Flight clubs, small training schools and exhibition hirers want a single-seat flight simulator that moves, in an ordinary room and on an ordinary wall socket. The product is a two-axis motion platform, pitch and roll, with a flight cockpit on it. A PC beside it sends the wanted tilt over USB. Riders of all ages step in from the side, often with onlookers near. Hirers move it between sites, so it stands on the floor without anchors.

It must carry three 27-inch screens, each 614 × 360 mm with a VESA 100 pattern for M4, and desktop USB stick, throttle and pedals.

It is a middle-priced product. The maker is a small machinery firm with metalworking, joinery, finishing and electronics assembly, and can buy castings, mouldings, forgings, extrusions, composites and catalogue parts.

| Need | Target or limit |
|---|---|
| Volume | 60 a year |
| Rider | 120 kg; 1,200 N on the seat |
| Stepping in | 1,200 N on the deck, 330 mm from its centre line |
| Tilt | ±8° on each axis alone; less is allowed when combined |
| Tilt speed through level | at least 18°/s |
| Seat adjustment, fore and aft | at least 100 mm |
| Deck height, level | at most 350 mm |
| Space swept in motion (width × length × height) | 2.4 × 2.0 × 1.8 m |
| Mass without rider | at most 220 kg |
| Supply | 230 V single phase, 1,200 W |
| Run-on after a stop or power loss | at most 2.5° |
| Tilt if part of a drive breaks | at most 17° |
| Closing gaps between deck and base | ISO 13854, or equal protection |
| Use | indoors, dry |

---

**What the rider asks of the drives**

The rider leans back with his centre of gravity about 220 mm behind the deck's middle and 670 mm above a low pivot. With the seat 60 mm further back, the pitch moment is 120 × 9.81 × 0.28 = 330 N m. Stepping in puts 1,200 × 0.33 = 396 N m on the roll axis. The pitch drive must start against the first load; both must hold whatever comes with power off.

**Pivot under the deck**

A cradle hinged at chest height would nearly balance the rider, but its frame would run beside him where he steps in. I put one pivot under the deck, 230 mm above the floor. The screen tops then swing 1,232 × sin 8° = 171 mm each way, which the room allows.

A single ball joint would need a separate link against yaw. A bought universal joint with 100 mm flanges carries the weight and blocks yaw. With some 220 kg above it and both rods pulling 4.4 kN, it takes 11 kN. That is 5.5 kN a trunnion, or 27 MPa over 17 × 12.2 mm.

**One crank for each axis**

Each rod stands 215 mm from the pivot, so 8° needs 215 × sin 8° = 30 mm either way. An in-line screw actuator needs 60 mm of stroke and a motor about 213 mm long, 273 mm before any joints. Even a deck at the 350 mm limit leaves only 270 mm from floor frame to rod joint. A folded actuator might fit, but a runaway would hit its end stops. A 32 mm crank has none: it turns right round and tilts the deck 9° at most.

Two drives side by side at the rear could share the pitch load, but every tilt would depend on both. I put the pitch rod behind the pivot, on the roll axis, and the roll rod to its left, on the pitch axis. The two motions then hardly disturb each other.

**Torque, speed and holding**

- Need: the pitch crank has an effective arm of 31.9 mm at level, so 330 N m asks 49 N m of it. It peaks near 50 in the travel, because the arm shortens as the rider's weight swings out.
- Supply: a 0.37 kW brake motor gives 2.58 N m. Through a 60:1 worm at 60% and with 150% current, that is 139 N m. From rest, at 39%, it is 90 N m.
- Choice: a 0.25 kW motor would give 61 N m from rest. Rider and deck have about 100 kg m² of inertia, so it would start them at about 42°/s², against about 150 for the larger one, before the rotor's own inertia lowers both.
- Speed: 1,370 rpm / 60 is 137°/s at the crank and 137 × 31.9 / 215 = 20°/s at the deck.
- Holding: a running worm can be driven back, so each motor has a spring-applied 2 N m brake. It holds 2 × 60 = 120 N m even without worm friction; stepping in asks 59.

The reducer is rated for 72 N m, so the 139 N m peaks are for short moves only.

**The highly stressed links**

With the deck level, 139 N m on the 31.9 mm arm makes 4.4 kN. The lower ball sits 13.5 mm out from the pin's 12 mm root: 4,360 × 13.5 / 169 = 350 MPa. Mild steel would yield, so the pin is turned from quenched and tempered 42CrMo4. The cranks are 15 mm S355, laser cut and then bored. At peak the key alone would press on the crank with about 350 MPa, its yield, so a bolt also clamps the split hub.

The upper ball is clamped between a pressed boss and a bolt in two lugs. The bolt's shoulder floats in its lug, so the width of the welded fork doesn't matter.

**A thin deck on joists**

Deck and floor frame are 1,150 × 800 mm. A solid 10 mm plate would weigh 72 kg, so the deck is a 2 mm folded tray over 40 × 40 × 2 mm tubes. If one side joist takes the whole step, 235 mm out from its spine, it bears 1,200 × 235 / 3,540 = 80 MPa. The drives lie inside the floor frame, which puts the deck's top at 305 mm.

Seven rubber pads carry the base. The corner pads stand 360 mm out, so a step at 330 mm doesn't tip it.

**Sawn, cut and bent**

At 60 a year, casting patterns and press tools wouldn't pay. Structural pieces are sawn or bent tube and laser-cut plate, mostly S235, with S355 for the pivot plate, the seat rails, the striker plates and the rear buffer's seat and stay; guards and boxes are bent DC01. This asks for flat blanks, straight bends and square or mitred tube ends. Threads that weld heat could distort are tapped after welding.

The cockpit tower is 12 mm birch plywood. It weighs about half as much as 2 mm steel sheet and is some ten times stiffer in bending. Routed tenons locate the panels, and glue holds them.

**If a rod breaks**

Four bought rubber buffers stand round the pivot. They meet the deck at about 10°: the rear one has 68 mm of gap at 375 mm. The estimate, still to be tested, is a stop by 14°, or 15° to the right, with 13 kN on the rear buffer.

**The closing band under the rim**

At full pitch the rim stands 119.7 mm above the floor rail. ISO 13854 asks 120 for an arm or foot. Both axes at 8° would leave only 64 mm at a corner, so the controller must keep pitch plus 0.7 × roll within 8°.

Safety shouldn't rest on the controller alone. Bought safety edges hang 35 mm below the rim along all four sides and open the stop circuit. Relay 20 ms, brake 25 ms and half of a 100 ms stop make about 95 ms at full speed, or 1.9° of deck. At an end's edge, 490 mm out, that is 16 mm, within the rubber's 20 mm of overtravel.

**Boxes and leads**

The flat control box fits inside the frame. The tall drive box stands 120 mm outside it, beyond the deck's sweep, with the switch box ahead of it. Motor cables arch over the left rail. The rider's stop lead and the earth strap cross to the deck in slack loops beside the pivot. Screen and hub leads run down the tower and drop from its front to the floor, with slack for the nearly 100 mm that 8° lifts them there.

**Assembly and service**

1. Weld and coat the frames.
2. Drop each gearmotor into its forked bracket, then fit crank, rod and hood.
3. Fix and wire the boxes, and bolt on the pivot.
4. Rest the deck on setting blocks. Drive the pivot screws through four plugged holes in its top, and fit the rod bolts, buffers and safety edges.
5. Add riser, seat, tower, controls and screens.

Two holes through the pedestal let a driver reach the roll sensor later.

**Check against the brief**

- Volume: met; no piece needs dedicated moulds or dies. Price: not costed.
- Rider and seat load: met for torque, 90 N m from rest against 50, and in the seat's cross rails. With the seat right back and the deck tilted on both axes, one rail end takes up to about 700 N, the seat's own weight included: 700 × 73 / 331 = 154 MPa, against 355 for S355. The bought seat's own rating is to be confirmed.
- Stepping in: met just ahead of the seat, where two joists lie 120 mm apart, with 80 MPa if one takes it all. The sheet in the wider bays is to be tested. Over the deck's right edge, the screen and hub leads would cross this spot and hang where the rider stands, so they drop from the tower's front.
- Tilt: met, ±8° on each axis alone.
- Speed: met, 20°/s through level.
- Seat adjustment: met, 120 mm.
- Deck height: met, 305 mm.
- Swept space: met, about 2.05 × 1.75 × 1.57 m with the seat right back.
- Screens and controls: met, on VESA plates, shelf and pedal tray.
- Mass: the pieces add up to about 195 kg, to be weighed.
- Moving between sites: it needs no anchors, but handles, wheels or lifting points have still to be designed.
- Supply: 230 V met. 1,200 W is missed when both motors give 150% at full speed: 2 × 1.5 × 370 = 1,110 W at their shafts, before losses, screens and hub. The controller must cap their joint power; the draw is then to be measured.
- Run-on: 1.9° calculated after a stop, to be tested. After a power loss it isn't shown, because the 24 V supply's stored charge can hold the brakes open. Only (2.5 − 1.9) / 20 = 0.03 s is left for that; if it lasts longer, a mains-failure signal must drop the brakes.
- Broken link: 15° estimated, to be tested.
- Gaps: missed in part. The rim is 0.3 mm short, which the edges cover. Inside them, the motors stand only 66 mm below the joists at level and the right buffer 38 mm, and less when the deck tilts. An arm that passes under an edge untouched can reach them, and toes or fingers less than 73 mm in from the front, rear or right aren't felt. Bystanders must keep clear. With children and onlookers about, that isn't enough: before release, a closed bellows, too stiff for a hand or foot to push in, must join the deck's rim to the floor frame all round. Whether it can be that stiff and still fold low enough, clear of the left safety edge and the switch box, how the leads pass it and whether the motors stay cool behind it have to be worked out.
- Use: met for dry rooms; frames and covers are painted, shafts and cranks blackened.

Two weak spots remain. With both axes running away, a corner may use up the edge's overtravel and press about 9 mm further; the bellows has to keep hands and feet out of there too. A deck blocked near full tilt would let the shortened crank arm push well above 4.4 kN, so the controller must lower its torque limit with the arm and hold the rod to 4.4 kN. From rest that leaves 4.4 × 39 / 60 = 2.9 kN, against about 2.1 for the rider at full tilt. The model still lacks the bellows, the handles, wheels or lifting points, and the controller's software with its limits.

design.py (build123d, millimetres) builds the pieces and their assembly, and ends with product, the parts list, where each made piece names the folder of its shop programs. Its other words: bodies: what moves as one, the first standing still; joins: how the copies of a body hold; joints: a tree, each at 0 in the pose drawn; loops: pins that close a linkage; couples: gears, screws, belts and cables; cables: drawn only; order: each copy with the way it comes from, and how far; show: about six seconds of the product at work; bends: pressed aside as the other moves; carries: the load of its use; yearly: how many are made in a year; spec: the ratings, loads, sizes and flows of such a product; drives: what moves each axis; tools: tool points with their payload. Part 1 of 5:

FILE: design.py
"""Two-axis motion simulator with a flight cockpit. x to the rider's right, y forward, origin on the floor under the pivot."""

import math

from build123d import *


# Outline of floor frame and deck
WIDTH, LENGTH = 800, 1150
DECK_TOP = 305
TUBE_WALL, TUBE_R = 2, 3  # square tubes
PILOT_PLAY = 0.4  # spigots and glands in laser-cut holes
EDGE_BREAK = 0.3  # on the cut edges that a hand meets, where the piece is too large to tumble

# Axes: the pitch rod ends on the roll axis, the roll rod on the pitch axis
PIVOT_Z = 230
SHAFT_Z = 78
LEVER = 215  # pivot to each rod
CRANK_R, ROD_L, SHAFT_U = 32, 156, 36  # each shaft lies SHAFT_U aside of its rod's upper ball
TILT = 8
CRANK_UP, CRANK_DOWN = 65, 70  # each gives the full tilt; past them a crank turns freely right round, and its axis stays within 9 degrees
RISE = PIVOT_Z - SHAFT_Z
CRANK_DIP = math.degrees(math.acos((CRANK_R**2 + SHAFT_U**2 + RISE**2 - ROD_L**2) / (2 * CRANK_R * math.hypot(SHAFT_U, RISE))) - math.atan2(RISE, SHAFT_U))  # with the deck level
ROD_LEAN = math.degrees(math.asin((SHAFT_U - CRANK_R * math.cos(math.radians(CRANK_DIP))) / ROD_L))
RATIO = 60

# Floor frame
PAD_D, PAD_T = 50, 3
SHEET_T = 2
RAIL = 50
FRAME_Z = PAD_T + SHEET_T
FRAME_TOP = FRAME_Z + RAIL
BAY_X, BAY_Y = WIDTH / 2 - RAIL, LENGTH / 2 - RAIL  # inner faces of the rails
REAR_CROSS_Y, FRONT_CROSS_Y = -375, 127
REAR_SPINE_W, FRONT_SPINE_W = 150, 80
SHEET_INSET = 10
PEDESTAL, PEDESTAL_WALL = 100, 3
HEAD_W, HEAD_L, HEAD_T, HEAD_OPENING = 110, 160, 10, 84
HEAD_BOLTS = [(x, y) for x in (-36, 36) for y in (-65, 65)]  # M10
GUSSET_L, GUSSET_H, PLATE_T = 44, 90, 6
DRIVER_D = 20  # holes through the pedestal, for the screws of the roll sensor
TAB_AT, TAB_W, TAB_L = (-454, 400), 112, 260  # the floor sheet stands out under the switch box
DRIVE_TAB_AT, DRIVE_TAB_W, DRIVE_TAB_L = (-596, 170), 172, 282  # and under the drive box
PADS = [(x * (BAY_X + 10), y * (BAY_Y + 10)) for x in (-1, 1) for y in (-1, 1)] + [(0, 0), TAB_AT, DRIVE_TAB_AT]

# Pivot: flanged universal joint with a 27 x 82 cross
YOKE_H, YOKE_D, YOKE_T = 45, 100, 12
YOKE_PILOT, YOKE_PCD = 50, 80
EAR_IN, EAR_OUT, EAR_W = 27, 44, 40
CUP_D, CROSS_SPAN, TRUNNION_D, NEEDLE_D = 27, 82, 17, 2.5
PIVOT_PLATE_T = 10
PIVOT_PLATE_Z = PIVOT_Z - YOKE_H - PIVOT_PLATE_T
HEAD_Z = PIVOT_PLATE_Z - HEAD_T

# Buffers. Should a rod fail, they meet the deck at 10 degrees and stop a 120 kg rider by 14 (15 to the right); the rear one takes 13 kN.
BUFFER_D, BUFFER_H, BUFFER_PLATE = 50, 50, 2.5
BUFFER_Y, REAR_BUFFER_X, LEFT_BUFFER_X, RIGHT_BUFFER_X, LEFT_BUFFER_Z = 375, 3, -330, 200, 147
BUFFERS = [(RIGHT_BUFFER_X, 0, PIVOT_PLATE_Z), (0, BUFFER_Y, PIVOT_PLATE_Z), (LEFT_BUFFER_X, 0, LEFT_BUFFER_Z), (REAR_BUFFER_X, -BUFFER_Y, PIVOT_PLATE_Z)]
POST, POST_CAP, STRIKER_W = 40, 56, 80
ARM_W, ARM_END, WEB_Y, WEB_H = 100, RIGHT_BUFFER_X + 28, 44, 75  # the pedestal's head reaches out under the right buffer

# Worm reducer, size 50: origin on the wheel's centre, output along y, worm along x above it
CENTRES = 50
CASE_HALF, CASE_TOP, CASE_FACE = 60, 84, 43.5
HUB_HALF, HUB_D, HUB_BORE = 46, 40, 25
SPIGOT_D, FACE_PCD, BOSS_D = 70, 85, 100
BELL_X, BELL_T = -80, 9  # the motor's face
WHEEL_D, WHEEL_W, WORM_D = 78, 20, 22  # pitch circles
WHEEL_BEARING, WHEEL_BEARING_Y = (40, 68, 15), 20  # 6008
INPUT_BEARING, INPUT_BEARING_X = (25, 47, 12), -54  # 6005
TAIL_BEARING, TAIL_BEARING_X = (20, 47, 14), 40  # 6204
WHEEL_SEAL, INPUT_SEAL = (40, 62, 7), (25, 40, 7)

# Motor, IEC frame 71 B14: origin on the flange's face, shaft along z
MOTOR_FLANGE, MOTOR_FLANGE_T, MOTOR_PCD, MOTOR_SPIGOT, MOTOR_SPIGOT_H = 105, 11, 85, 70, 2.5
MOTOR_SHAFT_D, MOTOR_SHAFT_L, MOTOR_KEY, MOTOR_KEY_L = 14, 30, 5, 20
WORM_KEYWAY = 5.04  # DIN 6885 sliding fit: the motor's 5 h9 key in 5 D10
MOTOR_D, MOTOR_L, MOTOR_NECK_L, COWL_L = 138, 213, 37, 55
TERMINAL_BOX, TERMINAL_TOP, TERMINAL_Z = 94, 112, -95
STATOR_D, ROTOR_D, STACK_L, STACK_Z = 110, 67, 60, -88
MOTOR_BEARING, MOTOR_BEARINGS_Z = (15, 35, 11), (-22, -155)  # 6202
BRAKE_D, BRAKE_L, DISC_D, DISC_T, MOTOR_FAN_T = 76, 32, 66, 7, 15  # under the cowl

# Output shaft, crank and rod; v runs along the shaft from the reducer's middle
SHAFT_D, COLLAR_D = 24.98, 32  # 25 h6 in the reducer's 25 H8 hub
CRANK_V, CRANK_T = 56, 15
SHAFT_TAIL, SHAFT_NOSE = -51, CRANK_V + CRANK_T  # flush: the rod passes over it
KEY_W, KEY_H, KEY_FLOOR, KEYWAY_TOP = 8, 7, 8.5, 15.8  # DIN 6885
KEYS = [(0, 50), (59.5, 20)]  # middle and length
GROOVE_D, GROOVE_W, CIRCLIP_T = 23.9, 1.3, 1.2  # DIN 471
MAGNET_THREAD_L, MAGNET_DRILL_L = 10, 14
LEAD_IN = 0.8
CRANK_HUB_R, CRANK_EYE_R, JAW_L, JAW_HALF, CLAMP_U, SLIT = 24, 16, 38, 16, -27, 2
SPACER_L, SPACER_D, SPACER_TIP, SPACER_LAND, SPACER_BORE = 5, 26, 15.4, 1.5, 12.1  # wider than the ball, so that a worn eye cannot come off
BALL_W, BALL_D, EYE_W, EYE_D, SHANK_L, SHANK_D = 16, 22.23, 12, 30, 50, 17.5  # female rod end M12
BALL_V = CRANK_V + CRANK_T + SPACER_L + BALL_W / 2
JOURNAL_D = 11.98  # in the balls' 12 H7 bores
PIN_HEAD_D, PIN_HEAD_T, PIN_SEAT, PIN_PRESS, PIN_JOURNAL_L, PIN_L = 20, 3, 14, 0.03, 22, 43  # lengths from the crank's face
STUD_L, STUD_AF, STUD_HEX_L, STUD_CHAMFER, RELIEF_D, RELIEF_W = 92, 14, 12, 1.2, 9.4, 4
BRACKET_H, BRACKET_CHEEK, FORK_W, BRACKET_HOLE = 130, -92, 36, 8.5
BRACKET_EAR = 24  # it rises beside the reducer, to close the hood
RIB_T, RIB_FOOT, RIB_HEAD = 8, 70, 36
SENSOR_STANDOFF, SENSOR_PLATE_T, SENSOR_EARS, SENSOR_D, SENSOR_H, SENSOR_NOSE = 10, 4, 22, 32, 12, 16

# Drive guard: origin on the frame's top, inside the corner of its side and its leaning face
GUARD_T, GUARD_W, GUARD_L, GUARD_H, GUARD_LEAN = 1.5, 86, 165, 110, 9
GUARD_Y = -380
GUARD_RIB_AT, GUARD_SCREWS_Z = 20, (30, 65)  # from the bracket's face
GUARD_SCREW_X, GUARD_SCREW_UP = -45, 10  # at the foot of the face, into the buffer's stay
STAY_T, STAY_W, STAY_FOOT, STAY_HEAD = 10, 32, 43, 62
STAY_LIFT = (GUARD_T + STAY_T) * math.tan(math.radians(GUARD_LEAN))
STAY_L = (HEAD_Z - FRAME_TOP - STAY_T * math.sin(math.radians(GUARD_LEAN))) / math.cos(math.radians(GUARD_LEAN))

# Crank hoods: from the worm wheel, u runs toward the crank's tip and v along the shaft
# Through a whole turn, rod and crank stay 25 from the roof's edges; a strip brush closes the window
HOOD_U, HOOD_V, HOOD_W, HOOD_H, HOOD_DEPTH, HOOD_LIFT = 7, 141, 138, 150, 90, 5
HOOD_FOOT, HOOD_STUDS = 18, [(-40, 11), (40, 11)]
HOOD_LIP, WINDOW_U = 18, -40
BRUSH_L, BRUSH_REACH, BRUSH_ROOT, BRUSH_T, CARRIER_W, CARRIER_T, BRUSH_SCREWS = 116, 76, 4, 1.5, 15, 5, (-45, 45)
BRUSH_U, BRISTLES_L = WINDOW_U + BRUSH_L / 2, BRUSH_L - 4

# Cable clips and glands
P_CLIPS = {4: (10, 1.2, 4.4, 10), 8: (10, 1.2, 4.4, 12), 9: (10, 1.2, 4.4, 12), 15: (12, 1.4, 5.3, 15.5)}  # by bundle: band's width and thickness, screw hole, its distance
GLANDS = {12: (15, 21, 7, 18, 5), 16: (19, 23, 7, 22, 5), 20: (25, 27, 8, 26, 6)}  # by thread: across flats, height, thread's length, nut's flats and height
FLOOR_CLIPS = [(-180, 235), (-180, 185)]  # pitch sensor's lead and stop cable, under the roll motor
BEARER_Y = -(PEDESTAL + RAIL) / 2
TUBE_CLIPS, CLIP_PILOT = [(-286, BEARER_Y, 8, 1), (-303, BEARER_Y, 9, -1), (-28, 300, 9, 1)], 3.5  # on cross bearer and front spine: x, y, bundle and the screw's side
CLIP_SCREWS = [(x + side * P_CLIPS[d][3], y) for x, y, d, side in TUBE_CLIPS]
SIGNAL_WAYS = [(2.4 * math.sin(math.radians(a)), 2.4 * math.cos(math.radians(a))) for a in (0, 120, 240)]  # three leads in a gland's insert or a clip
LOOM_CLIP, LOOM_D, LOOM_PILOT = (256, 630), 15, 3.5  # on the pedal tray, near its front edge

# Deck
DECK_T, DECK_EDGE, DECK_BEND_R = 2, 50, 2
CORNER_TAB_L, CORNER_TAB_DROP, CORNER_TAB_PLAY = 60, 6, 0.25
CORNER_SCREWS, CORNER_SCREW_Z = (28, 48), -41  # from the deck's end, and under its top
JOIST, SPINE_X, JOIST_GAP = 40, 75, 5
JOIST_Z = DECK_TOP - DECK_T - JOIST / 2
PIVOT_BLOCK_Y = 120
OUTRIGGERS_Y = (-460, -165, 0, PIVOT_BLOCK_Y, 400)  # two lie under the riser's straps, and the rider steps in over the next two
BLOCKS_Y = (-LEVER, -PIVOT_BLOCK_Y, PIVOT_BLOCK_Y)
DOUBLER_T, DOUBLER_ROOT, DOUBLER_TIP, DOUBLER_ENDS, DOUBLER_REAR = 4, 200, 70, (-355, 160), -248  # it carries the roll rod's force across the spines
DOUBLER_Z = JOIST_Z - JOIST / 2 - DOUBLER_T
LUG_W, LUG_R, LUG_T, LUG_BORE, FORK_GAP = 56, 18, 8, 18, 29
LUG_OUTSIDE = FORK_GAP / 2 + LUG_T
BOSS_PRESS, BOSS_FLATS, BOSS_PILOT_END, BOSS_END = 0.03, 24, 16, 30  # lengths from the ball's centre
BOLT_PLAY, BOLT_FLATS, BOLT_HEAD_T, BOLT_JOURNAL_END, BOLT_RELIEF = 0.03, 19, 8, 12, (8, 3)
ACCESS_D, DECK_GLAND, DECK_EARTH, DECK_CLIP_X = 22, (-310, -70), (-215, -100), -250
DECK_CLIPS = [(DECK_CLIP_X, DECK_EARTH[1]), (-312, -120)]  # earth strap and stop lead
DECK_STUDS = [DECK_EARTH, *[(x, y - P_CLIPS[4][3]) for x, y in DECK_CLIPS]]
CLINCH_HOLE = {4: 5.4, 6: 8.7}

# Safety edge, ISO 13856-2: four lengths under the joists. Its nose hangs below the tray's rim, meets a foot or an arm first, and opens the stop circuit
EDGE_INSET, LEFT_EDGE_INSET, EDGE_CORNER = 85, 20, 15  # the left length passes outside the pitch motor and the buffer; each ends short of the corner, where a link joins them
EDGE_W, EDGE_H, EDGE_WALL, EDGE_CHAMBER, EDGE_BARB, EDGE_LEAD_DROP = 25, 35, 2, 12, 0.8, 16
TRACK_W, TRACK_H, TRACK_WALL, TRACK_MOUTH, TRACK_SLOT_L = 28, 8, 1.5, 22, 10  # its aluminium carrier; the mouth lets the driver in
TRACK_PIN_L, TRACK_PIN_WALL, TRACK_PIN_PROUD = 10, 0.75, 4.5  # two spring pins locate each carrier, in the same pilot holes as its screws
EDGE_Z, EDGES_X, EDGE_Y = JOIST_Z - JOIST / 2, (LEFT_EDGE_INSET - WIDTH / 2, WIDTH / 2 - EDGE_INSET), LENGTH / 2 - EDGE_INSET
SIDE_EDGE_L, END_EDGE_L, END_EDGE_X = 2 * (EDGE_Y - EDGE_CORNER), EDGES_X[1] - EDGES_X[0] - 2 * EDGE_CORNER, sum(EDGES_X) / 2
EDGE_BLOCKS_X, EDGE_BLOCK_Y = (-290, 225), JOIST - OUTRIGGERS_Y[0]  # they carry the end lengths outside the spines
SIDE_FIXINGS = OUTRIGGERS_Y[::2], OUTRIGGERS_Y[1::2]  # screws and pins, along the carrier
END_FIXINGS = [x - END_EDGE_X for x in EDGE_BLOCKS_X], [k * SPINE_X - END_EDGE_X for k in (-1, 1)]

# From here on, heights are measured from the deck's top.
# Seat riser
STRAP_L, STRAP_W, STRAP_T, STRAPS_Y = 680, 70, 4, (-430, -135)
STRAP_BOLTS_X = (-295, -190, -110, 110, 190, 295)
RISER_TUBE, RISER_X, RISER_BEND_R = 30, 258, 75
RISER_REAR, RISER_FRONT, RISER_TIE_Y = -550, 78, 58
HOOP_REAR, HOOP_FRONT, HOOP_TOP = -484, 8, 184
HOOP_WALL = 4  # the seat rails are welded to the hoops' inner walls
RISER_TOP = STRAP_T + RISER_TUBE
SEAT_RAIL_W, SEAT_RAIL_T, SEAT_RAILS_Y = 40, 8, (-370, -95)
SEAT_RAIL_TOP = HOOP_TOP - TUBE_R
STOP_PLATE_L, STOP_PLATE_W, STOP_Y = 90, 72, -190
STOP_BOX, STOP_BASE_H, STOP_H, STOP_WALL, STOP_HOLES = 68, 27, 53, 2.5, [(-20, -27), (20, 27)]

# Seat
SLIDE_X, SLIDE_Y, SLIDE_L, SLIDE_W, SLIDE_TRAVEL = 170, -225, 350, 36, 60
SEAT_Z, SEAT_FLANK = 208, 218
# height, rear panel's y and half width, wing tip's x and y, front face's y
BACK_ROWS = [(296, -446, 188, 200, -408, -400), (306, -462, 200, 216, -386, -374), (350, -474, 204, 226, -348, -366), (410, -490, 208, 234, -318, -380),
             (480, -514, 212, 236, -358, -418), (540, -538, 211, 234, -426, -458), (590, -560, 208, 228, -470, -486), (642, -582, 205, 226, -498, -510),
             (685, -596, 202, 234, -498, -526), (720, -607, 198, 248, -476, -544), (776, -620, 190, 256, -470, -576), (815, -629, 182, 254, -488, -594),
             (842, -635, 174, 240, -520, -601), (862, -639, 166, 208, -560, -605), (885, -645, 155, 172, -596, -610), (915, -652, 140, 150, -616, -614),
             (975, -668, 114, 122, -636, -618), (1015, -682, 92, 99, -652, -634), (1035, -688, 72, 78, -662, -650), (1045, -684, 46, 50, -669, -666)]
# y, half width, height of the underside, of the sitting face and of the bolsters
CUSHION_ROWS = [(-460, 190, 222, 276, 276), (-452, 208, 212, 286, 286), (-430, 216, 208, 290, 290), (-380, 220, 208, 290, 292), (-330, 230, 208, 294, 316),
                (-265, 244, 208, 302, 350), (-200, 254, 208, 312, 378), (-130, 256, 208, 322, 388), (-65, 254, 210, 326, 374), (-28, 248, 222, 322, 342), (-8, 226, 244, 304, 310)]
SLOT_CORNERS = [(28, -58), (142, -58), (94, 58), (18, 62)]  # right harness slot, about its middle height
SLOT_AT, SLOT_LEAN, TRIM_DEPTH, TRIM_LIP, TRIM_RIM = (0, -619, 853), 13, 42, 11, 13
PIPING_D, TUCK_R, WING_SEAM_Z, CUSHION_SEAMS_X = 5, 4, 770, 162  # piping on the cover's seams
RECLINER = [(-440, 234), (-246, 246), (-246, 262), (-296, 290), (-378, 368), (-426, 368), (-440, 352)]
RECLINER_ARM, RECLINER_T, ARM_T = [(-430, 350), (-380, 355), (-436, 545), (-486, 535)], 22, 7
RECLINER_ROOM = [(-560, 200), (-242, 200), (-242, 264), (-293, 294), (-372, 372), (-372, 420), (-432, 550), (-560, 550)]
RECLINER_PIVOT, LEVER_HUB, LEVER_GRIP, LEVER_X = (-408, 325), (-325, 280), (-250, 295), 259
RECLINER_LEVER = [(-338, 268), (-280, 284), (-198, 284), (-198, 306), (-285, 306), (-338, 292)]

# Tower, birch plywood
PLY, TOWER_HALF, JOINT_PLAY, RELIEF_R = 12, 270, 0.1, 3.5  # PLY is set to each batch's measured thickness
BASE_W, BASE_REAR, BASE_FRONT = 780, 135, 565
BASE_BOLTS = [(x, y) for x in (-335, 335) for y in (230, 520)]
BASE_TENONS, TENON_L = (290, 490), 70
SHELF_Z, SHELF_W, SHELF_REAR, SHELF_ROOT, SHELF_FRONT = 500, 664, 232, 425, 505
SIDE_FOOT = [(214, PLY), (570, PLY), (720, 0), (806, 288), (565, 1030), (455, 1030), (455, 570), (353, 524)]
SIDE_ARM = [(250, 467), (446, 394), (461, 356), (426, 283), (214, 53)]
SIDE_WINDOWS = [[(542, 762), (588, 762), (622, 650), (542, 650)], [(540, 570), (624, 626), (654, 534), (540, 526)], [(540, 476), (670, 476), (712, 358), (540, 420)],
                [(548, 352), (740, 288), (688, 96)], [(506, 300), (594, 112), (384, 120), (428, 192)]]
SIDE_SLOTS, SIDE_SLOT_L = [(500, 720), (506, 428)], 66
UPPER_FOOT, UPPER_LEAN, UPPER_H, UPPER_TENONS = (774, 304), 18, 490, (100, 390)
UPPER_WINDOWS = [[(-190, 447), (0, 286), (190, 447)], [(-195, 48), (195, 48), (0, 222)], [(-208, 420), (-208, 78), (-32, 252)], [(208, 78), (208, 420), (32, 252)]]
LOWER_FOOT, LOWER_LEAN, LOWER_H, LOWER_TENONS = (706, 18), -16, 278, (55, 223)
LOWER_WINDOWS = [[(-200, 74), (-112, 74), (-112, 150), (-200, 150)], [(-76, 74), (76, 74), (92, 210), (-92, 210)], [(112, 74), (200, 74), (200, 150), (112, 150)]]
TRAY_Z, TRAY_REAR, TRAY_FRONT, TRAY_TENONS = 66, 240, 660, (345, 555)

# Screens on their beam
SCREEN_W, SCREEN_H, SCREEN_EDGE, SCREEN_DEPTH, BEZEL, CHIN, PANEL_PLAY = 614, 360, 16, 50, 7, 13, 1
SCREEN_Y, SCREEN_Z, SCREEN_PITCH, SCREEN_TURN = 352, 977, 620, 28
SCREEN_PORT = (115, -70)  # HDMI and supply
VESA, VESA_PLATE, VESA_T = 100, 130, 3  # VESA 100, M4
BEAM, WING_L = 40, 400
BEAM_BACKSET = SCREEN_DEPTH + VESA_T + BEAM / 2
BEAM_L = SCREEN_PITCH + 2 * BEAM_BACKSET * math.tan(math.radians(SCREEN_TURN / 2))
BEAM_LUG_L, BEAM_LUG_W, BEAM_BOLTS_Y = 110, 34, (485, 535)

# Controls and speakers
STICK_AT, STICK_BASE, STICK_BASE_H, CONTROL_SCREWS = (105, 322), 160, 48, 50
THROTTLE_AT, THROTTLE_W, THROTTLE_L, THROTTLE_H = (-98, 322), 216, 150, 36
PEDALS_AT, PEDAL_BASE_W, PEDAL_BASE_L, PEDAL_BASE_H, PEDAL_X = (0, 480), 340, 280, 42, 125
PEDAL_SCREWS = [(x, y) for x in (-130, 130) for y in (-110, 50)]
SPEAKER_W = 70
SPEAKER_SIDE = [(-36, 0), (36, 0), (36, 112), (-6, 134), (-36, 18)]
SHELF_SPEAKERS = [(-292, 286), (260, 286)]
REAR_SPEAKER_AT, REAR_SPEAKER_LEAN = (-414, 390), 15
HUB_AT, HUB_SIZE, HUB_PORT_Z, SOCKET_DEPTH = (0, 465), (160, 60, 24), 9, 9
HUB_PORTS = [(80, -12, -90), (-80, -12, 90), (-40, 30, 0), (-80, 12, 90), (80, 12, -90), (-15, 30, 0), (15, 30, 0), (50, 30, 0)]  # x, y and turn from forward
USB_A, USB_PLUG_L, USB_PORTS = (12, 4.5), 38, 3  # USB type A in the first three ports: stick, throttle and pedals
EAR_BRACKET_T, EAR_BRACKET_W, EAR_BRACKET_L, EAR_BRACKET_H = 4, 40, 60, 66
EAR_SCREWS_Z, EAR_SPEAKER_X = (28, 54), 44

BOXES = {"control": (294, 274, 57.5), "drive": (256, 152, 125), "switch": (90, 240, 80)}
BOXES_AT = {"control": (195, 295), "drive": DRIVE_TAB_AT, "switch": TAB_AT}  # switch and drive box stand outside the deck's outline, the tall drive box 120 clear of it (ISO 13854)
BOXES_TURN = {"control": 0, "drive": 90, "switch": 0}  # the drive box's rear wall, with its glands, faces the frame
BOX_T, BOX_LIP, LID_PLAY, LID_SHORT = 1.5, 20, 1.5, 2.5
LID_SCREWS = {box: [(j * (w / 2 - 22), k * (l / 2 - 12)) for j in (-1, 1) for k in (-1, 1)] for box, (w, l, h) in BOXES.items()}
BOX_FEET = {box: [(j * x, y) for j in (-1, 1) for y in ys] for box, (x, ys) in {"control": (137, (-100, 60)), "drive": (121, (-20, 20)), "switch": (35, (-92, 92))}.items()}
# Box, wall (1 in front, -1 behind), x and height
POWER_GLANDS = [("control", 1, -128, 29), ("control", 1, -96, 29), *[("drive", -1, x, 20) for x in (-112, -84, -56)], *[("drive", -1, x, 46) for x in (-98, -70)], ("switch", -1, 20, 55)]
SIGNAL_GLANDS = [("control", 1, -66, 29), ("switch", -1, -20, 55)]
FAN_AT, FAN_SIZE, FAN_T, FAN_PITCH = (-84, 90), 60, 25, 50  # in the drive box's rear wall
FAN_SCREWS = [(FAN_AT[0] + k * FAN_PITCH / 2, FAN_AT[1] + k * FAN_PITCH / 2) for k in (-1, 1)]
LID_VENTS, LID_VENT_SIZE = [(y, drop) for y in range(-60, 61, 10) for drop in (38, 90)], (44, 4)  # at the inverters' far end
INLET_Z, INLET_CUT, USB_CUT = 29, (47.5, 27.5), (14, 13)
C14_AT, C14_SHAPE, C14_PINS = -13.5, [(-12.3, -8.3), (12.3, -8.3), (12.3, 3.3), (7.3, 8.3), (-7.3, 8.3), (-12.3, 3.3)], [(-7, -2), (7, -2), (0, 2)]  # IEC 60320 C14
BUTTONS, BUTTON_D, BUTTON_DEPTH, BEZEL_D, BEZEL_H = [(0, -45), (0, 45)], 22, 44, 29.5, 11  # stop and start, IEC 60947-5-1 D22
BOARD, BOARD_T, BOARD_AT, BOARD_Z = 100, 1.6, (38, 83), 10
BOARD_HOLES = [(x, y) for x in (-45, 45) for y in (-45, 27)]
SOCKETS = {"pitch": (-44, 8), "roll": (-44, -6), "inverters": (-44, -24), "fan": (-30, 22), "relay": (-24, -44), "brakes": (2, -44), "supply": (28, -44)}
RELAY_AT, RELAY_SIZE, RELAY_FOOT = (20, 28), (99, 22.5, 114), (14, 48, 2)  # on the control box's rear wall
RELAY_STUDS = [(RELAY_AT[0], RELAY_AT[1] + k * 18) for k in (-1, 1)]
INVERTER_SIZE, INVERTERS_AT, INVERTER_STUDS, INVERTER_ROWS = (68, 124, 108), [(40, 36.5), (40, -36.5)], 68, (44.5, 68, 92)  # rows of terminals: motor, mains, control
STRIP_AT, STRIP_STUDS = (-76, 20), 32
SUPPLY_AT, SUPPLY_STUDS = (-100, -40), 62
FILTER_AT, FILTER_STUDS = (0, 10), 35
UNIT_STUDS = {"control": [(SUPPLY_AT[0], SUPPLY_AT[1] + k * SUPPLY_STUDS) for k in (-1, 1)],
              "drive": [(x + k * span, y) for (x, y), span in [*[(at, INVERTER_STUDS) for at in INVERTERS_AT], (STRIP_AT, STRIP_STUDS)] for k in (-1, 1)],
              "switch": [(FILTER_AT[0], FILTER_AT[1] + k * FILTER_STUDS) for k in (-1, 1)]}
# One wire to a stud, on bare metal: x, y and the tag's turn. The first of a box earths it and the last its lid; the switch box's others serve the drive box and the deck
EARTH_STUDS = {"control": [(-122, 42, 0), (-55, -40, 180)], "drive": [(-112, 48, -90), (-46, 48, 90)], "switch": [(-33, 30, 0), (22, -42, 180), (-20, -42, 180), (33, 30, 0)]}
TAG_T, EAR_T = 0.8, 3

CLEAR = {3: 3.4, 4: 4.5, 5: 5.5, 6: 6.6, 8: 9, 10: 11}  # clearance holes, ISO 273
UP = (Align.CENTER, Align.CENTER, Align.MIN)
DOWN = (Align.CENTER, Align.CENTER, Align.MAX)

# Each drive's frame: origin in the worm wheel, x toward the crank's tip; and the side of y on which the crank lies
DRIVES = [(Pos(-SHAFT_U, -LEVER - BALL_V, SHAFT_Z), 1), (Pos(BALL_V - LEVER, SHAFT_U, SHAFT_Z) * Rot(0, 0, -90), -1)]
HOODS = [frame * Pos(HOOD_U, side * HOOD_V, FRAME_Z - SHAFT_Z) * Rot(0, 0, 90 - 90 * side) for frame, side in DRIVES]
BOX = {box: Pos(*place, FRAME_Z) * Rot(0, 0, BOXES_TURN[box]) for box, place in BOXES_AT.items()}


def four(pcd):
    """Four bolts at 45 degrees on a pitch circle."""
    return [(x * pcd / math.sqrt(8), y * pcd / math.sqrt(8)) for x in (-1, 1) for y in (-1, 1)]


def rounded(corners, radius):
    with BuildSketch(mode=Mode.PRIVATE) as shape:
        Polygon(*corners, align=None)
        fillet(shape.vertices(), radius)
    face = shape.sketch.face()
    return face if face.normal_at().Z > 0 else -face


def holes(places, d, mode=Mode.SUBTRACT):
    with Locations(*places):
        Circle(d / 2, mode=mode)


def turned(profile):
    """A body of revolution about z from (radius, z) corners."""
    with BuildPart() as body:
        with BuildSketch(Plane.XZ):
            Polygon(*profile, align=None)
        revolve(axis=Axis.Z)
    return body.part


def facing(at, way, x_dir=None):
    return Location(Plane(origin=at, x_dir=x_dir, z_dir=way) if x_dir else Plane(origin=at, z_dir=way))


# ---------------------------------------------------------------- floor frame

def tube(w, h, length, mitres=(0, 0), wall=TUBE_WALL):
    """A sawn tube along x about its middle, w wide and h high; a mitre moves an end by y x its tangent."""
    start, end = (math.tan(math.radians(m)) * w for m in mitres)
    with BuildPart() as bar:
        with BuildSketch(Plane.YZ):
            RectangleRounded(w, h, TUBE_R)
            if TUBE_R > wall:
                RectangleRounded(w - 2 * wall, h - 2 * wall, TUBE_R - wall, mode=Mode.SUBTRACT)
            else:
                Rectangle(w - 2 * wall, h - 2 * wall, mode=Mode.SUBTRACT)
        extrude(amount=length / 2 + w, both=True)
        with BuildSketch():
            Polygon((-length / 2 - start, -w), (length / 2 - end, -w), (length / 2 + end, w), (-length / 2 + start, w), align=None)
        extrude(amount=h, both=True, mode=Mode.INTERSECT)
    return bar.part


# The cut list: width, height, length on the centre line, mitres, wall
TUBES = {
    "side_rail": (RAIL, RAIL, LENGTH - RAIL, (-45, 45), TUBE_WALL),
    "end_rail": (RAIL, RAIL, WIDTH - RAIL, (-45, 45), TUBE_WALL),
    "cross_member": (RAIL, RAIL, 2 * BAY_X, (0, 0), TUBE_WALL),
    "rear_spine": (REAR_SPINE_W, RAIL, BAY_Y + REAR_CROSS_Y - RAIL / 2, (0, 0), PEDESTAL_WALL),
    "front_spine": (FRONT_SPINE_W, RAIL, BAY_Y - FRONT_CROSS_Y - RAIL / 2, (0, 0), TUBE_WALL),
    "long_bearer": (RAIL, RAIL, FRONT_CROSS_Y - REAR_CROSS_Y - RAIL, (0, 0), TUBE_WALL),
    "cross_bearer": (RAIL, RAIL, BAY_X + PEDESTAL / 2, (0, 0), TUBE_WALL),
    "pedestal": (PEDESTAL, PEDESTAL, HEAD_Z - FRAME_Z, (0, 0), PEDESTAL_WALL),
    "front_post": (POST, POST, HEAD_Z - FRAME_TOP, (0, 0), TUBE_WALL),
    "side_post": (POST, POST, LEFT_BUFFER_Z - HEAD_T - FRAME_Z, (0, 0), TUBE_WALL),
    "deck_spine": (JOIST, JOIST, LENGTH - 2 * JOIST_GAP, (0, 0), TUBE_WALL),
    "deck_outrigger": (JOIST, JOIST, WIDTH / 2 - JOIST_GAP - SPINE_X - JOIST / 2, (0, 0), TUBE_WALL),
    "deck_block": (JOIST, JOIST, 2 * SPINE_X - JOIST, (0, 0), TUBE_WALL),
    "edge_block": (JOIST, JOIST, JOIST, (0, 0), TUBE_WALL),
    "riser_tie": (RISER_TUBE, RISER_TUBE, 2 * RISER_X - RISER_TUBE, (0, 0), TUBE_WALL),
    "screen_beam": (BEAM, BEAM, BEAM_L, (-SCREEN_TURN / 2, SCREEN_TURN / 2), TUBE_WALL),
    "screen_wing": (BEAM, BEAM, WING_L, (-SCREEN_TURN / 2, 0), TUBE_WALL),
}


def make_side_rail():
    return tube(*TUBES["side_rail"])


def make_end_rail():
    return tube(*TUBES["end_rail"])


def make_cross_member():
    return tube(*TUBES["cross_member"])


def make_rear_spine():
    return tube(*TUBES["rear_spine"])


FRONT_SPINE_Y, CROSS_BEARER_X = (FRONT_CROSS_Y + RAIL / 2 + BAY_Y) / 2, (PEDESTAL / 2 - BAY_X) / 2
OUTRIGGER_X = (WIDTH / 2 - JOIST_GAP + SPINE_X + JOIST / 2) / 2
CLIP_HOLES = {"front_spine": [(y - FRONT_SPINE_Y, -x) for x, y in CLIP_SCREWS[2:]], "cross_bearer": [(x - CROSS_BEARER_X, 0) for x, y in CLIP_SCREWS[:2]],
              "deck_spine": [(k * EDGE_Y, 0) for k in (-1, 1)], "edge_block": [(EDGE_Y - EDGE_BLOCK_Y, 0)],
              "deck_outrigger": [(x - k * OUTRIGGER_X, 0) for k, x in zip((-1, 1), EDGES_X)]}  # one piece serves both sides


def clip_tube(name):
    """With pilot holes in its top for the cable clips or the safety edge."""
    with BuildPart() as bar:
        add(tube(*TUBES[name]))
        with Locations(*CLIP_HOLES[name]):
            Cylinder(CLIP_PILOT / 2, RAIL, align=UP, mode=Mode.SUBTRACT)
    return bar.part


def make_front_spine():
    return clip_tube("front_spine")


def make_long_bearer():
    return tube(*TUBES["long_bearer"])


def make_cross_bearer():
    return clip_tube("cross_bearer")


SENSOR_BOLTS = [place for place in four(FACE_PCD) if place[1] > 0]
SENSOR_SCREWS = [(-SENSOR_EARS, 0), (SENSOR_EARS, 0)]
DRIVER_HOLES = [((FRAME_Z + HEAD_Z) / 2 - SHAFT_Z - z, SHAFT_U - u) for u, z in (SENSOR_BOLTS[1], SENSOR_SCREWS[1])]


def make_pedestal():
    with BuildPart() as pedestal:
        add(tube(*TUBES["pedestal"]))
        with Locations(*DRIVER_HOLES):
            Cylinder(DRIVER_D / 2, 2 * PEDESTAL, mode=Mode.SUBTRACT)
    return pedestal.part


def make_front_post():
    return tube(*TUBES["front_post"])


def make_side_post():
    return tube(*TUBES["side_post"])


def make_post_cap():
    with BuildPart() as cap:
        with BuildSketch():
            RectangleRounded(POST_CAP, POST_CAP, 8)
            Circle(5, mode=Mode.SUBTRACT)  # tapped M10
        extrude(amount=HEAD_T)
    return cap.part


# Each clinch stud of the floor sheet, the thickness that its nut clamps, and what it holds
FLOOR_STUDS = [*[(*tuple((BOX[box] * Pos(foot)).position)[:2], BOX_T, box) for box in BOXES for foot in BOX_FEET[box]],
               *[(*tuple((hood * Pos(stud)).position)[:2], GUARD_T, n) for n, hood in enumerate(HOODS, 1) for stud in HOOD_STUDS],
               *[(x, y + P_CLIPS[4][3], 2 * P_CLIPS[4][1], "clip") for x, y in FLOOR_CLIPS]]


def make_floor_sheet():
    with BuildPart() as sheet:
        with BuildSketch() as outline:
            Rectangle(WIDTH - 2 * SHEET_INSET, LENGTH - 2 * SHEET_INSET)
            with Locations((TAB_AT[0] - TAB_W / 2, TAB_AT[1])):
                Rectangle(2 * TAB_W, TAB_L, align=(Align.MIN, Align.CENTER))
            with Locations((DRIVE_TAB_AT[0] - DRIVE_TAB_W / 2, DRIVE_TAB_AT[1])):
                Rectangle(2 * DRIVE_TAB_W, DRIVE_TAB_L, align=(Align.MIN, Align.CENTER))
            fillet(outline.vertices(), SHEET_INSET)
            holes([stud[:2] for stud in FLOOR_STUDS], 4)  # for the electrical boxes, the hoods and the cable clips
        extrude(amount=SHEET_T)
    return sheet.part


HEAD_THREADS = [*HEAD_BOLTS, (RIGHT_BUFFER_X, 0)]


def make_pedestal_head():
    with BuildPart() as head:
        with BuildSketch() as outline:
            Rectangle(HEAD_W, HEAD_L)
            Rectangle(ARM_END, ARM_W, align=(Align.MIN, Align.CENTER))
            fillet(outline.vertices(), 8)
            RectangleRounded(HEAD_OPENING, HEAD_OPENING, 8, mode=Mode.SUBTRACT)  # room for the yoke's screw heads
            holes(HEAD_THREADS, 10)  # tapped M10
        extrude(amount=HEAD_T)
    return head.part


def make_arm_web():
    reach = ARM_END - PEDESTAL / 2 - 8
    with BuildPart() as web:
        with BuildSketch():
            Polygon((0, -WEB_H), (10, -WEB_H), (reach, -6), (reach, 0), (0, 0), align=None)
        extrude(amount=PLATE_T / 2, both=True)
    return web.part


def make_gusset():
    with BuildPart() as gusset:
        with BuildSketch():
            Polygon((0, 0), (GUSSET_L, 0), (GUSSET_L, 10), (10, GUSSET_H), (0, GUSSET_H), align=None)
        extrude(amount=PLATE_T)
    return gusset.part


def drive_bracket(reach):
    """A fork that takes the reducer's spigot; x runs from the rod toward the crank's tip, y up from the floor sheet."""
    axis, end = (-SHAFT_U, SHAFT_Z - FRAME_Z), PEDESTAL / 2
    with BuildPart() as bracket:
        with BuildSketch():
            Polygon((-reach, 0), (end, 0), (end, HOOD_H), (end - BRACKET_EAR, HOOD_H), (end - BRACKET_EAR, BRACKET_H), (BRACKET_CHEEK + 10, BRACKET_H), (BRACKET_CHEEK, BRACKET_H - 10),
                    (BRACKET_CHEEK, RAIL), (-reach, RAIL), align=None)
            with Locations(axis):
                Circle((SPIGOT_D + PILOT_PLAY) / 2, mode=Mode.SUBTRACT)
                Rectangle(FORK_W, BRACKET_H, align=(Align.CENTER, Align.MIN), mode=Mode.SUBTRACT)  # the output shaft drops in
                holes(four(FACE_PCD), BRACKET_HOLE)
        extrude(amount=PLATE_T)
    return bracket.part


def make_pitch_bracket():
    return drive_bracket(BAY_X)


def make_roll_bracket():
    return drive_bracket(FRONT_CROSS_Y - RAIL / 2)


def make_bracket_rib():
    with BuildPart() as rib:
        with BuildSketch():
            Polygon((0, 0), (RIB_FOOT, 0), (RIB_FOOT, RAIL), (RIB_HEAD, BRACKET_H), (0, BRACKET_H), align=None)
        extrude(amount=RIB_T)
    return rib.part


# Cheek and stay stand behind the guard's side and face; they carry the guard and the rear buffer's cap
PITCH_FACE_Y = -LEVER - BALL_V + CASE_FACE
CHEEK_HOLES = [(GUARD_RIB_AT, RAIL + z) for z in GUARD_SCREWS_Z]
STAY_HOLE = (GUARD_SCREW_X, GUARD_SCREW_UP)


def make_buffer_cheek():
    """x runs back from the pitch bracket, y up from the floor sheet."""
    foot, heel, top = PITCH_FACE_Y - REAR_CROSS_Y - RAIL / 2, PITCH_FACE_Y - GUARD_Y - GUARD_T - STAY_T / 2, HEAD_Z - FRAME_Z
    with BuildPart() as cheek:
        with BuildSketch():
            Polygon((0, 0), (foot, 0), (foot, RAIL), (heel, RAIL), (heel - (top - RAIL) * math.tan(math.radians(GUARD_LEAN)), top), (20, top), (0, HOOD_H), align=None)
            holes(CHEEK_HOLES, 5)  # tapped M5
        extrude(amount=RIB_T)
    return cheek.part


def make_buffer_stay():
    """x as the guard's. Its waist leaves the pitch sensor free."""
    waist, foot, head = (-RIB_T - width for width in (STAY_W, STAY_FOOT, STAY_HEAD))
    with BuildPart() as stay:
        with BuildSketch():
            Polygon((foot, 0), (-RIB_T, 0), (-RIB_T, STAY_L), (head, STAY_L), (head, STAY_L - 10), (waist, STAY_L - 40), (waist, 28), (foot, 17), align=None)
            holes([STAY_HOLE], 5)  # tapped M5
        extrude(amount=STAY_T)
    return stay.part


def make_buffer_cap():
    """Origin under the buffer. The reducer lifts out past its front edge."""
    r, edge = BUFFER_D / 2, PEDESTAL / 2 - REAR_BUFFER_X
    with BuildPart() as cap:
        with BuildSketch():
            add(rounded([(-r, -r), (edge, -r), (edge, 2 * r), (edge - 20, 2 * r), (edge - 20, r), (-r, r)], 6))
            Circle(5, mode=Mode.SUBTRACT)  # tapped M10
        extrude(amount=HEAD_T)
    return cap.part


GUARD_FACE = Rot(-GUARD_LEAN, 0, 0)  # turns the upright into the guard's leaning face
GUARD_SCREW_Y = PITCH_FACE_Y - GUARD_RIB_AT - GUARD_Y
GUARD_SIDE = [(0, 0), (GUARD_L, 0), (GUARD_L, GUARD_H - 30), (GUARD_L - 30, GUARD_H), (GUARD_H * math.tan(math.radians(GUARD_LEAN)), GUARD_H)]
GUARD_FACE_SPAN = (1, GUARD_H)


def make_drive_guard():
    t, (low, high) = GUARD_T, GUARD_FACE_SPAN
    with BuildPart() as guard:
        with BuildSketch(Plane.YZ):
            Polygon(*GUARD_SIDE, align=None)
            with Locations(Rot(0, 0, -GUARD_LEAN)):
                Rectangle(4 * t, 4 * GUARD_H, mode=Mode.SUBTRACT)  # the side ends where the bend begins
            holes([(GUARD_SCREW_Y, z) for z in GUARD_SCREWS_Z], CLEAR[5])
        extrude(amount=t)
        with BuildSketch(Plane(GUARD_FACE).offset(low)) as section:
            Polygon((-GUARD_W, 0), (t, 0), (t, 3 * t), (0, 3 * t), (0, t), (-GUARD_W, t), align=None)
            fillet(section.vertices().sort_by_distance((t, 0))[0], 2 * t)
            fillet(section.vertices().sort_by_distance((0, t))[0], t)
        extrude(amount=high - low)
        with Locations(GUARD_FACE * facing((GUARD_SCREW_X, 0, GUARD_SCREW_UP + STAY_LIFT), (0, 1, 0))):
            Cylinder(CLEAR[5] / 2, 4 * t, mode=Mode.SUBTRACT)
    return guard.part


def hood_roof_cuts(side):
    """The rod's window and the brush's clinch holes; y runs from the wall's outer face."""
    with BuildSketch(mode=Mode.PRIVATE) as cuts:
        with Locations((side * (WINDOW_U - HOOD_U + HOOD_W / 2), HOOD_LIP)):
            RectangleRounded(HOOD_W, HOOD_DEPTH, 3, align=(Align.CENTER, Align.MIN))
        holes([(side * (BRUSH_U - HOOD_U + x), HOOD_LIP - CARRIER_W / 2) for x in BRUSH_SCREWS], CLINCH_HOLE[4], Mode.ADD)
    return cuts.sketch


def crank_hood(side):
    """Its wall lies on z = 0, y runs up from the floor sheet. It keeps hands, feet and leads off the crank."""
    t = GUARD_T
    with BuildPart() as hood:
        with BuildSketch(Plane.YZ) as section:
            Polygon((0, -HOOD_FOOT), (t, -HOOD_FOOT), (t, 0), (HOOD_H, 0), (HOOD_H, HOOD_DEPTH), (HOOD_H - t, HOOD_DEPTH), (HOOD_H - t, t), (0, t), align=None)
            for corner, radius in (((0, t), 2 * t), ((t, 0), t), ((HOOD_H, 0), 2 * t), ((HOOD_H - t, t), t)):
                fillet(section.vertices().sort_by_distance(corner)[0], radius)
        extrude(amount=HOOD_W / 2 - 2 * t, both=True)
        with BuildSketch(Plane.XZ.offset(-HOOD_LIFT)):
            add(channel(HOOD_W, HOOD_DEPTH, 0, t))
        extrude(amount=2 * HOOD_LIFT - HOOD_H)
        with BuildSketch(Plane.XZ.offset(-HOOD_H)):
            add(hood_roof_cuts(side))
        extrude(amount=t, mode=Mode.SUBTRACT)
        with BuildSketch(Plane.XZ):
            holes([(x, -y) for x, y in HOOD_STUDS], CLEAR[5], Mode.ADD)
        extrude(amount=-t, mode=Mode.SUBTRACT)
    return hood.part


def make_pitch_hood():
    return crank_hood(1)


def make_roll_hood():
    return crank_hood(-1)


def make_brush_carrier():
    with BuildPart() as carrier:
        with BuildSketch():
            Rectangle(BRUSH_L, CARRIER_W)
            holes([(x, 0) for x in BRUSH_SCREWS], CLEAR[4])
        extrude(amount=CARRIER_T / 2, both=True)
        with Locations((0, CARRIER_W / 2)):
            Box(BRISTLES_L, 2 * BRUSH_ROOT, BRUSH_T, mode=Mode.SUBTRACT)  # its ends are pinched shut
    return carrier.part


def make_brush():
    # The bristles are drawn as one sheet, parted round the rod
    with BuildPart() as brush:
        with BuildSketch():
            with Locations((0, CARRIER_W / 2 - BRUSH_ROOT)):
                Rectangle(BRISTLES_L, BRUSH_ROOT + BRUSH_REACH, align=(Align.CENTER, Align.MIN))
            with Locations(((SHAFT_U + CRANK_R) / 2 - BRUSH_U, HOOD_V - HOOD_LIP + CARRIER_W / 2 - BALL_V)):
                Circle(SHANK_D / 2, mode=Mode.SUBTRACT)
                Rectangle(1, BRUSH_REACH, align=(Align.CENTER, Align.MIN), mode=Mode.SUBTRACT)
        extrude(amount=BRUSH_T / 2, both=True)
    return brush.part


# ---------------------------------------------------------------- pivot

def make_pivot_plate():
    with BuildPart() as plate:
        with BuildSketch():
            RectangleRounded(HEAD_W, HEAD_L, 8)
            Circle((YOKE_PILOT + PILOT_PLAY) / 2, mode=Mode.SUBTRACT)
            holes(HEAD_BOLTS + four(YOKE_PCD), CLEAR[10])
        extrude(amount=PIVOT_PLATE_T)
    return plate.part


def make_pivot_yoke():
    """Origin on the cross's centre, ears on x, flange below."""
    with BuildPart() as yoke:
        with BuildSketch(Plane.YZ):
            Circle(EAR_W / 2)
            Rectangle(EAR_W, YOKE_H - 1, align=(Align.CENTER, Align.MAX))
            Circle(CUP_D / 2, mode=Mode.SUBTRACT)
        extrude(amount=EAR_OUT, both=True)
        Box(2 * EAR_IN, YOKE_D, 2 * YOKE_H, mode=Mode.SUBTRACT)
        with Locations((0, 0, -YOKE_H)):
            Cylinder(YOKE_D / 2, YOKE_T, align=UP)
            Cylinder(YOKE_PILOT / 2, 2, align=DOWN)
            with Locations(*four(YOKE_PCD)):
                Cylinder(5, YOKE_T, align=UP, mode=Mode.SUBTRACT)  # tapped M10
        with Locations(*[facing((k * CROSS_SPAN / 2, 0, 0), (k, 0, 0)) for k in (-1, 1)]):
            Cylinder(CUP_D / 2 + 1, 1.5, align=UP, mode=Mode.SUBTRACT)  # circlip grooves
    return yoke.part


def make_pivot_cross():
    with BuildPart() as cross:
        with BuildSketch():
            RegularPolygon(18, 8, major_radius=False, rotation=22.5)
        extrude(amount=13, both=True)
        with Locations(Rot(0, 90, 0), Rot(90, 0, 0)):
            Cylinder(TRUNNION_D / 2, CROSS_SPAN - 6.1)
            Cylinder(11.5, 2 * EAR_IN - 7)  # shoulders for the grease seals
    return cross.part

def make_pivot_cup():
    bore, end = TRUNNION_D / 2 + NEEDLE_D + 0.03, CROSS_SPAN / 2
    return turned([(0, end), (0, end - 3), (bore, end - 3), (bore, EAR_IN - 1.5), (TRUNNION_D / 2 + 0.03, EAR_IN - 1.5), (TRUNNION_D / 2 + 0.03, EAR_IN - 3.4),
                   (CUP_D / 2, EAR_IN - 3.4), (CUP_D / 2, end - 0.5), (CUP_D / 2 - 0.5, end)])


def make_pivot_needles():
    radius = (TRUNNION_D + NEEDLE_D) / 2 + 0.02
    with BuildPart() as needles:
        with BuildSketch(Plane.XY.offset(EAR_IN - 1.4)):
            Circle(radius + 0.3)
            Circle(radius - 0.3, mode=Mode.SUBTRACT)  # cage
            with PolarLocations(radius, 18):
                Circle(NEEDLE_D / 2)
        extrude(amount=CROSS_SPAN / 2 - EAR_IN - 1.8)
    return needles.part


def make_pivot_circlip():
    with BuildPart() as clip:
        with BuildSketch(Plane.XY.offset(CROSS_SPAN / 2)):
            Circle(CUP_D / 2 + 1)
            with Locations((0, 0.5)):
                Circle(CUP_D / 2 - 2.5, mode=Mode.SUBTRACT)
            Rectangle(6, CUP_D, align=(Align.CENTER, Align.MIN), mode=Mode.SUBTRACT)
        extrude(amount=1.5)
    return clip.part


def make_buffer_plate():
    r = BUFFER_D / 2 - 0.3
    return turned([(0, -HEAD_T), (4, -HEAD_T), (5, 1 - HEAD_T), (5, 0), (r, 0), (r, BUFFER_PLATE), (0, BUFFER_PLATE)])


def make_buffer_rubber():
    with BuildPart() as rubber:
        with Locations((0, 0, BUFFER_PLATE)):
            Cylinder(BUFFER_D / 2, BUFFER_H - BUFFER_PLATE, align=UP)
        fillet(rubber.edges().sort_by(Axis.Z)[-1], 5)
    return rubber.part


# ---------------------------------------------------------------- gearmotors

ACROSS = Rot(-90, 0, 0)  # z along the output shaft
WORM = Pos(0, 0, CENTRES) * Rot(0, 90, 0)  # z along the worm


def make_reducer_case():
    with BuildPart() as case:
        with Locations((0, 0, (CASE_TOP - CASE_HALF) / 2)):
            Box(2 * CASE_HALF, 2 * CASE_FACE, CASE_TOP + CASE_HALF)
        fillet(case.edges().filter_by(Axis.Y), 5)
        with BuildSketch(Plane.XZ.offset(22), Plane.XZ.offset(-CASE_FACE)):  # the recesses of both sides
            with Locations((-4, (CASE_TOP - CASE_HALF) / 2 + 4)):
                Rectangle(2 * CASE_HALF - 8, CASE_TOP + CASE_HALF - 8)
            Circle(BOSS_D / 2, mode=Mode.SUBTRACT)
            with Locations(*[(6, CENTRES + 5 + 9 * k) for k in range(4)]):
                Rectangle(2 * CASE_HALF - 20, 4, mode=Mode.SUBTRACT)  # cooling ribs
            with Locations(*[(-CASE_HALF + 10, -44 + 12 * k) for k in range(5)]):
                Rectangle(2 * 10 + 24, 5, mode=Mode.SUBTRACT)
        extrude(amount=CASE_FACE - 22, mode=Mode.SUBTRACT)
        with Locations(ACROSS):
            Cylinder(SPIGOT_D / 2, 2 * HUB_HALF - 0.4)
        with Locations(WORM):
            Cylinder(29, 2 * CASE_HALF - 2)  # the worm's barrel
            with Locations((0, 0, BELL_X)):
                Cylinder(MOTOR_FLANGE / 2, BELL_T, align=UP)  # motor flange, IEC 71 B14
                Cylinder(33, -BELL_X - CASE_HALF + 2, align=UP)
                Cylinder(MOTOR_SPIGOT / 2 + 0.02, MOTOR_SPIGOT_H + 0.5, align=UP, mode=Mode.SUBTRACT)
                with Locations(*four(MOTOR_PCD)):
                    Cylinder(CLEAR[6] / 2, BELL_T, align=UP, mode=Mode.SUBTRACT)
        seal, seat = INPUT_SEAL[1] / 2, INPUT_BEARING[1] / 2
        add(WORM * turned([(0, BELL_X), (seal, BELL_X), (seal, INPUT_BEARING_X), (seat, INPUT_BEARING_X), (seat, INPUT_BEARING_X + INPUT_BEARING[2]), (15, INPUT_BEARING_X + INPUT_BEARING[2]),
                           (15, TAIL_BEARING_X), (seat, TAIL_BEARING_X), (seat, CASE_HALF), (0, CASE_HALF)]), mode=Mode.SUBTRACT)
        half = [(WHEEL_D / 2 + 4, 14), (28, 14), (28, WHEEL_BEARING_Y), (WHEEL_BEARING[1] / 2, WHEEL_BEARING_Y), (WHEEL_BEARING[1] / 2, WHEEL_BEARING_Y + WHEEL_BEARING[2]),
                (WHEEL_SEAL[1] / 2, WHEEL_BEARING_Y + WHEEL_BEARING[2]), (WHEEL_SEAL[1] / 2, HUB_HALF), (0, HUB_HALF)]
        add(ACROSS * turned([(r, -v) for r, v in half[::-1]] + half), mode=Mode.SUBTRACT)
        with Locations(*[facing((x, k * CASE_FACE, z), (0, -k, 0)) for x, z in four(FACE_PCD) for k in (-1, 1)]):
            Cylinder(4, 14, align=UP, mode=Mode.SUBTRACT)  # tapped M8
        with Locations(*[(40, k * 35, -CASE_HALF) for k in (-1, 1)]):
            Cylinder(4.25, 8, align=UP, mode=Mode.SUBTRACT)  # spare foot holes
        with BuildSketch(Plane.XY.offset(CASE_TOP)):
            RegularPolygon(8, 6)
        extrude(amount=4)  # oil plug
    return case.part


def make_reducer_wheel():
    """The bronze wheel on its hollow keyed hub, along z."""
    # The sixty teeth are drawn as a plain rim
    rim, bore = WHEEL_D / 2 - 0.3, HUB_BORE / 2
    half = [(rim, WHEEL_W / 2), (25, WHEEL_W / 2), (25, WHEEL_BEARING_Y), (HUB_D / 2, WHEEL_BEARING_Y), (HUB_D / 2, HUB_HALF), (bore + 0.5, HUB_HALF), (bore, HUB_HALF - 0.5)]
    with BuildPart() as wheel:
        add(turned([(r, -v) for r, v in half[::-1]] + half))
        Box(KEYWAY_TOP, KEY_W + 0.04, 2 * HUB_HALF, align=(Align.MIN, Align.CENTER, Align.CENTER), mode=Mode.SUBTRACT)
    return wheel.part


def make_reducer_worm():
    """In the motor's frame."""
    # The single-start thread is drawn as rings inside its pitch circle
    crest, root, pitch = WORM_D / 2 - 0.2, WORM_D / 2 - 2, 4
    thread = [point for k in range(-4, 5) for point in ((root, k * pitch - 1.5), (crest, k * pitch - 0.8), (crest, k * pitch + 0.8), (root, k * pitch + 1.5))]
    front, tail = INPUT_BEARING_X + INPUT_BEARING[2], TAIL_BEARING_X + TAIL_BEARING[2]
    profile = [(MOTOR_SHAFT_D / 2 + 0.01, BELL_X + 4), (INPUT_BEARING[0] / 2, BELL_X + 4), (INPUT_BEARING[0] / 2, front), (14, front), (14, front + 4), (root, front + 8), *thread,
               (root, TAIL_BEARING_X - 8), (13, TAIL_BEARING_X - 4), (13, TAIL_BEARING_X), (TAIL_BEARING[0] / 2, TAIL_BEARING_X), (TAIL_BEARING[0] / 2, tail), (0, tail),
               (0, BELL_X + MOTOR_SHAFT_L + 2), (MOTOR_SHAFT_D / 2 + 0.01, BELL_X + MOTOR_SHAFT_L + 2)]
    with BuildPart() as worm:
        add(turned([(r, z - BELL_X) for r, z in profile]))
        Box(WORM_KEYWAY, MOTOR_SHAFT_D / 2 + 2.3, MOTOR_SHAFT_L, align=(Align.CENTER, Align.MIN, Align.MIN), mode=Mode.SUBTRACT)
    return worm.part


def make_bearing(bore, outside, width):
    """A sealed ball bearing inside a bought unit."""
    # Rings and balls are one body
    a, b, step = bore / 2 + 0.02, outside / 2, (outside - bore) / 7
    return turned([(a, 0), (a + step, 0), (a + step, 0.6), (b - step, 0.6), (b - step, 0), (b, 0), (b, width), (b - step, width), (b - step, width - 0.6), (a + step, width - 0.6), (a + step, width), (a, width)])


def make_lip_seal(bore, outside, width):
    a, b = bore / 2 - 0.3, outside / 2  # a garter spring presses the lip on the shaft; it is left out
    return turned([(a, 1), (a + 2, 0), (a + 2.5, width - 2), (b - 2, width - 2), (b - 2, 0), (b, 0), (b, width), (a + 1, width)])


def make_reducer_cap():
    return turned([(0, 4), (20, 4), (20, 0), (TAIL_BEARING[1] / 2, 0), (TAIL_BEARING[1] / 2, 6), (0, 6)])


def make_motor_housing():
    back, shield = COWL_L - MOTOR_L, 16
    with BuildPart() as housing:
        with BuildSketch(Plane.XY.offset(-MOTOR_NECK_L)):
            Circle(MOTOR_D / 2 - 8)
            with PolarLocations(MOTOR_D / 2 - 7, 36):
                Rectangle(14, 2.5)  # fins
            Circle(MOTOR_D / 2, mode=Mode.INTERSECT)
        extrude(amount=back + MOTOR_NECK_L)
        with Locations((0, 0, -MOTOR_NECK_L)):
            Cylinder(MOTOR_D / 2 - 3, shield, align=DOWN)  # front shield
            Cylinder(MOTOR_FLANGE / 2, MOTOR_NECK_L, align=UP)
        Cylinder(MOTOR_SPIGOT / 2, MOTOR_SPIGOT_H, align=UP)
        with Locations(*four(MOTOR_PCD)):
            Cylinder(3, MOTOR_FLANGE_T, align=DOWN, mode=Mode.SUBTRACT)  # tapped M6
        with Locations((0, TERMINAL_TOP, TERMINAL_Z)):
            Box(TERMINAL_BOX, TERMINAL_TOP - MOTOR_D / 2 + 12, TERMINAL_BOX, align=(Align.CENTER, Align.MAX, Align.CENTER))
            Box(TERMINAL_BOX + 4, 8, TERMINAL_BOX + 4, align=(Align.CENTER, Align.MAX, Align.CENTER))  # its lid
            with Locations((0, -24, -TERMINAL_BOX / 2)):
                Cylinder(10, 20, align=DOWN)  # cable gland M16
        front, rear = MOTOR_BEARINGS_Z
        way, seat, room = MOTOR_BEARING[0] / 2 + 0.1, MOTOR_BEARING[1] / 2, STATOR_D / 2
        add(turned([(0, 3), (0, back - 1), (way, back - 1), (way, rear), (seat, rear), (seat, rear + MOTOR_BEARING[2]), (room, rear + MOTOR_BEARING[2]), (room, -MOTOR_NECK_L - 6),
                    (MOTOR_FLANGE / 2 - 5, -MOTOR_NECK_L - 6), (MOTOR_FLANGE / 2 - 5, front), (seat, front), (seat, front + MOTOR_BEARING[2]), (way, front + MOTOR_BEARING[2]), (way, 3)]), mode=Mode.SUBTRACT)
    return housing.part


def make_motor_cowl():
    with BuildPart() as cowl:
        with Locations((0, 0, -MOTOR_L)):
            Cylinder(MOTOR_D / 2, COWL_L, align=UP)
        fillet(cowl.edges().group_by(Axis.Z)[0], 14)
        offset(amount=-1.2, openings=cowl.faces().sort_by(Axis.Z)[-1])
        with BuildSketch(Plane.XY.offset(-MOTOR_L)):
            for radius in (50, 41, 32, 23):
                Circle(radius + 2.5)
                Circle(radius - 2.5, mode=Mode.SUBTRACT)
            with PolarLocations(0, 3):
                Rectangle(MOTOR_D, 5, mode=Mode.SUBTRACT)
        extrude(amount=2, mode=Mode.SUBTRACT)  # air grille
        with Locations((0, 0, COWL_L - MOTOR_L - 8)), PolarLocations(MOTOR_D / 2 - 0.6, 4, 45), Locations(Rot(0, 90, 0)):
            Cone(4, 2.8, 3, align=UP)  # heads of the cowl's screws
    return cowl.part


def make_motor_stator():
    """The stack with its two winding heads."""
    half = [(STATOR_D / 2, STACK_L / 2), (49, STACK_L / 2), (49, STACK_L / 2 + 10), (45, STACK_L / 2 + 14), (40, STACK_L / 2 + 14), (36, STACK_L / 2 + 10), (36, STACK_L / 2), (ROTOR_D / 2 + 0.3, STACK_L / 2)]
    return turned([(r, STACK_Z - z) for r, z in half[::-1]] + [(r, STACK_Z + z) for r, z in half])
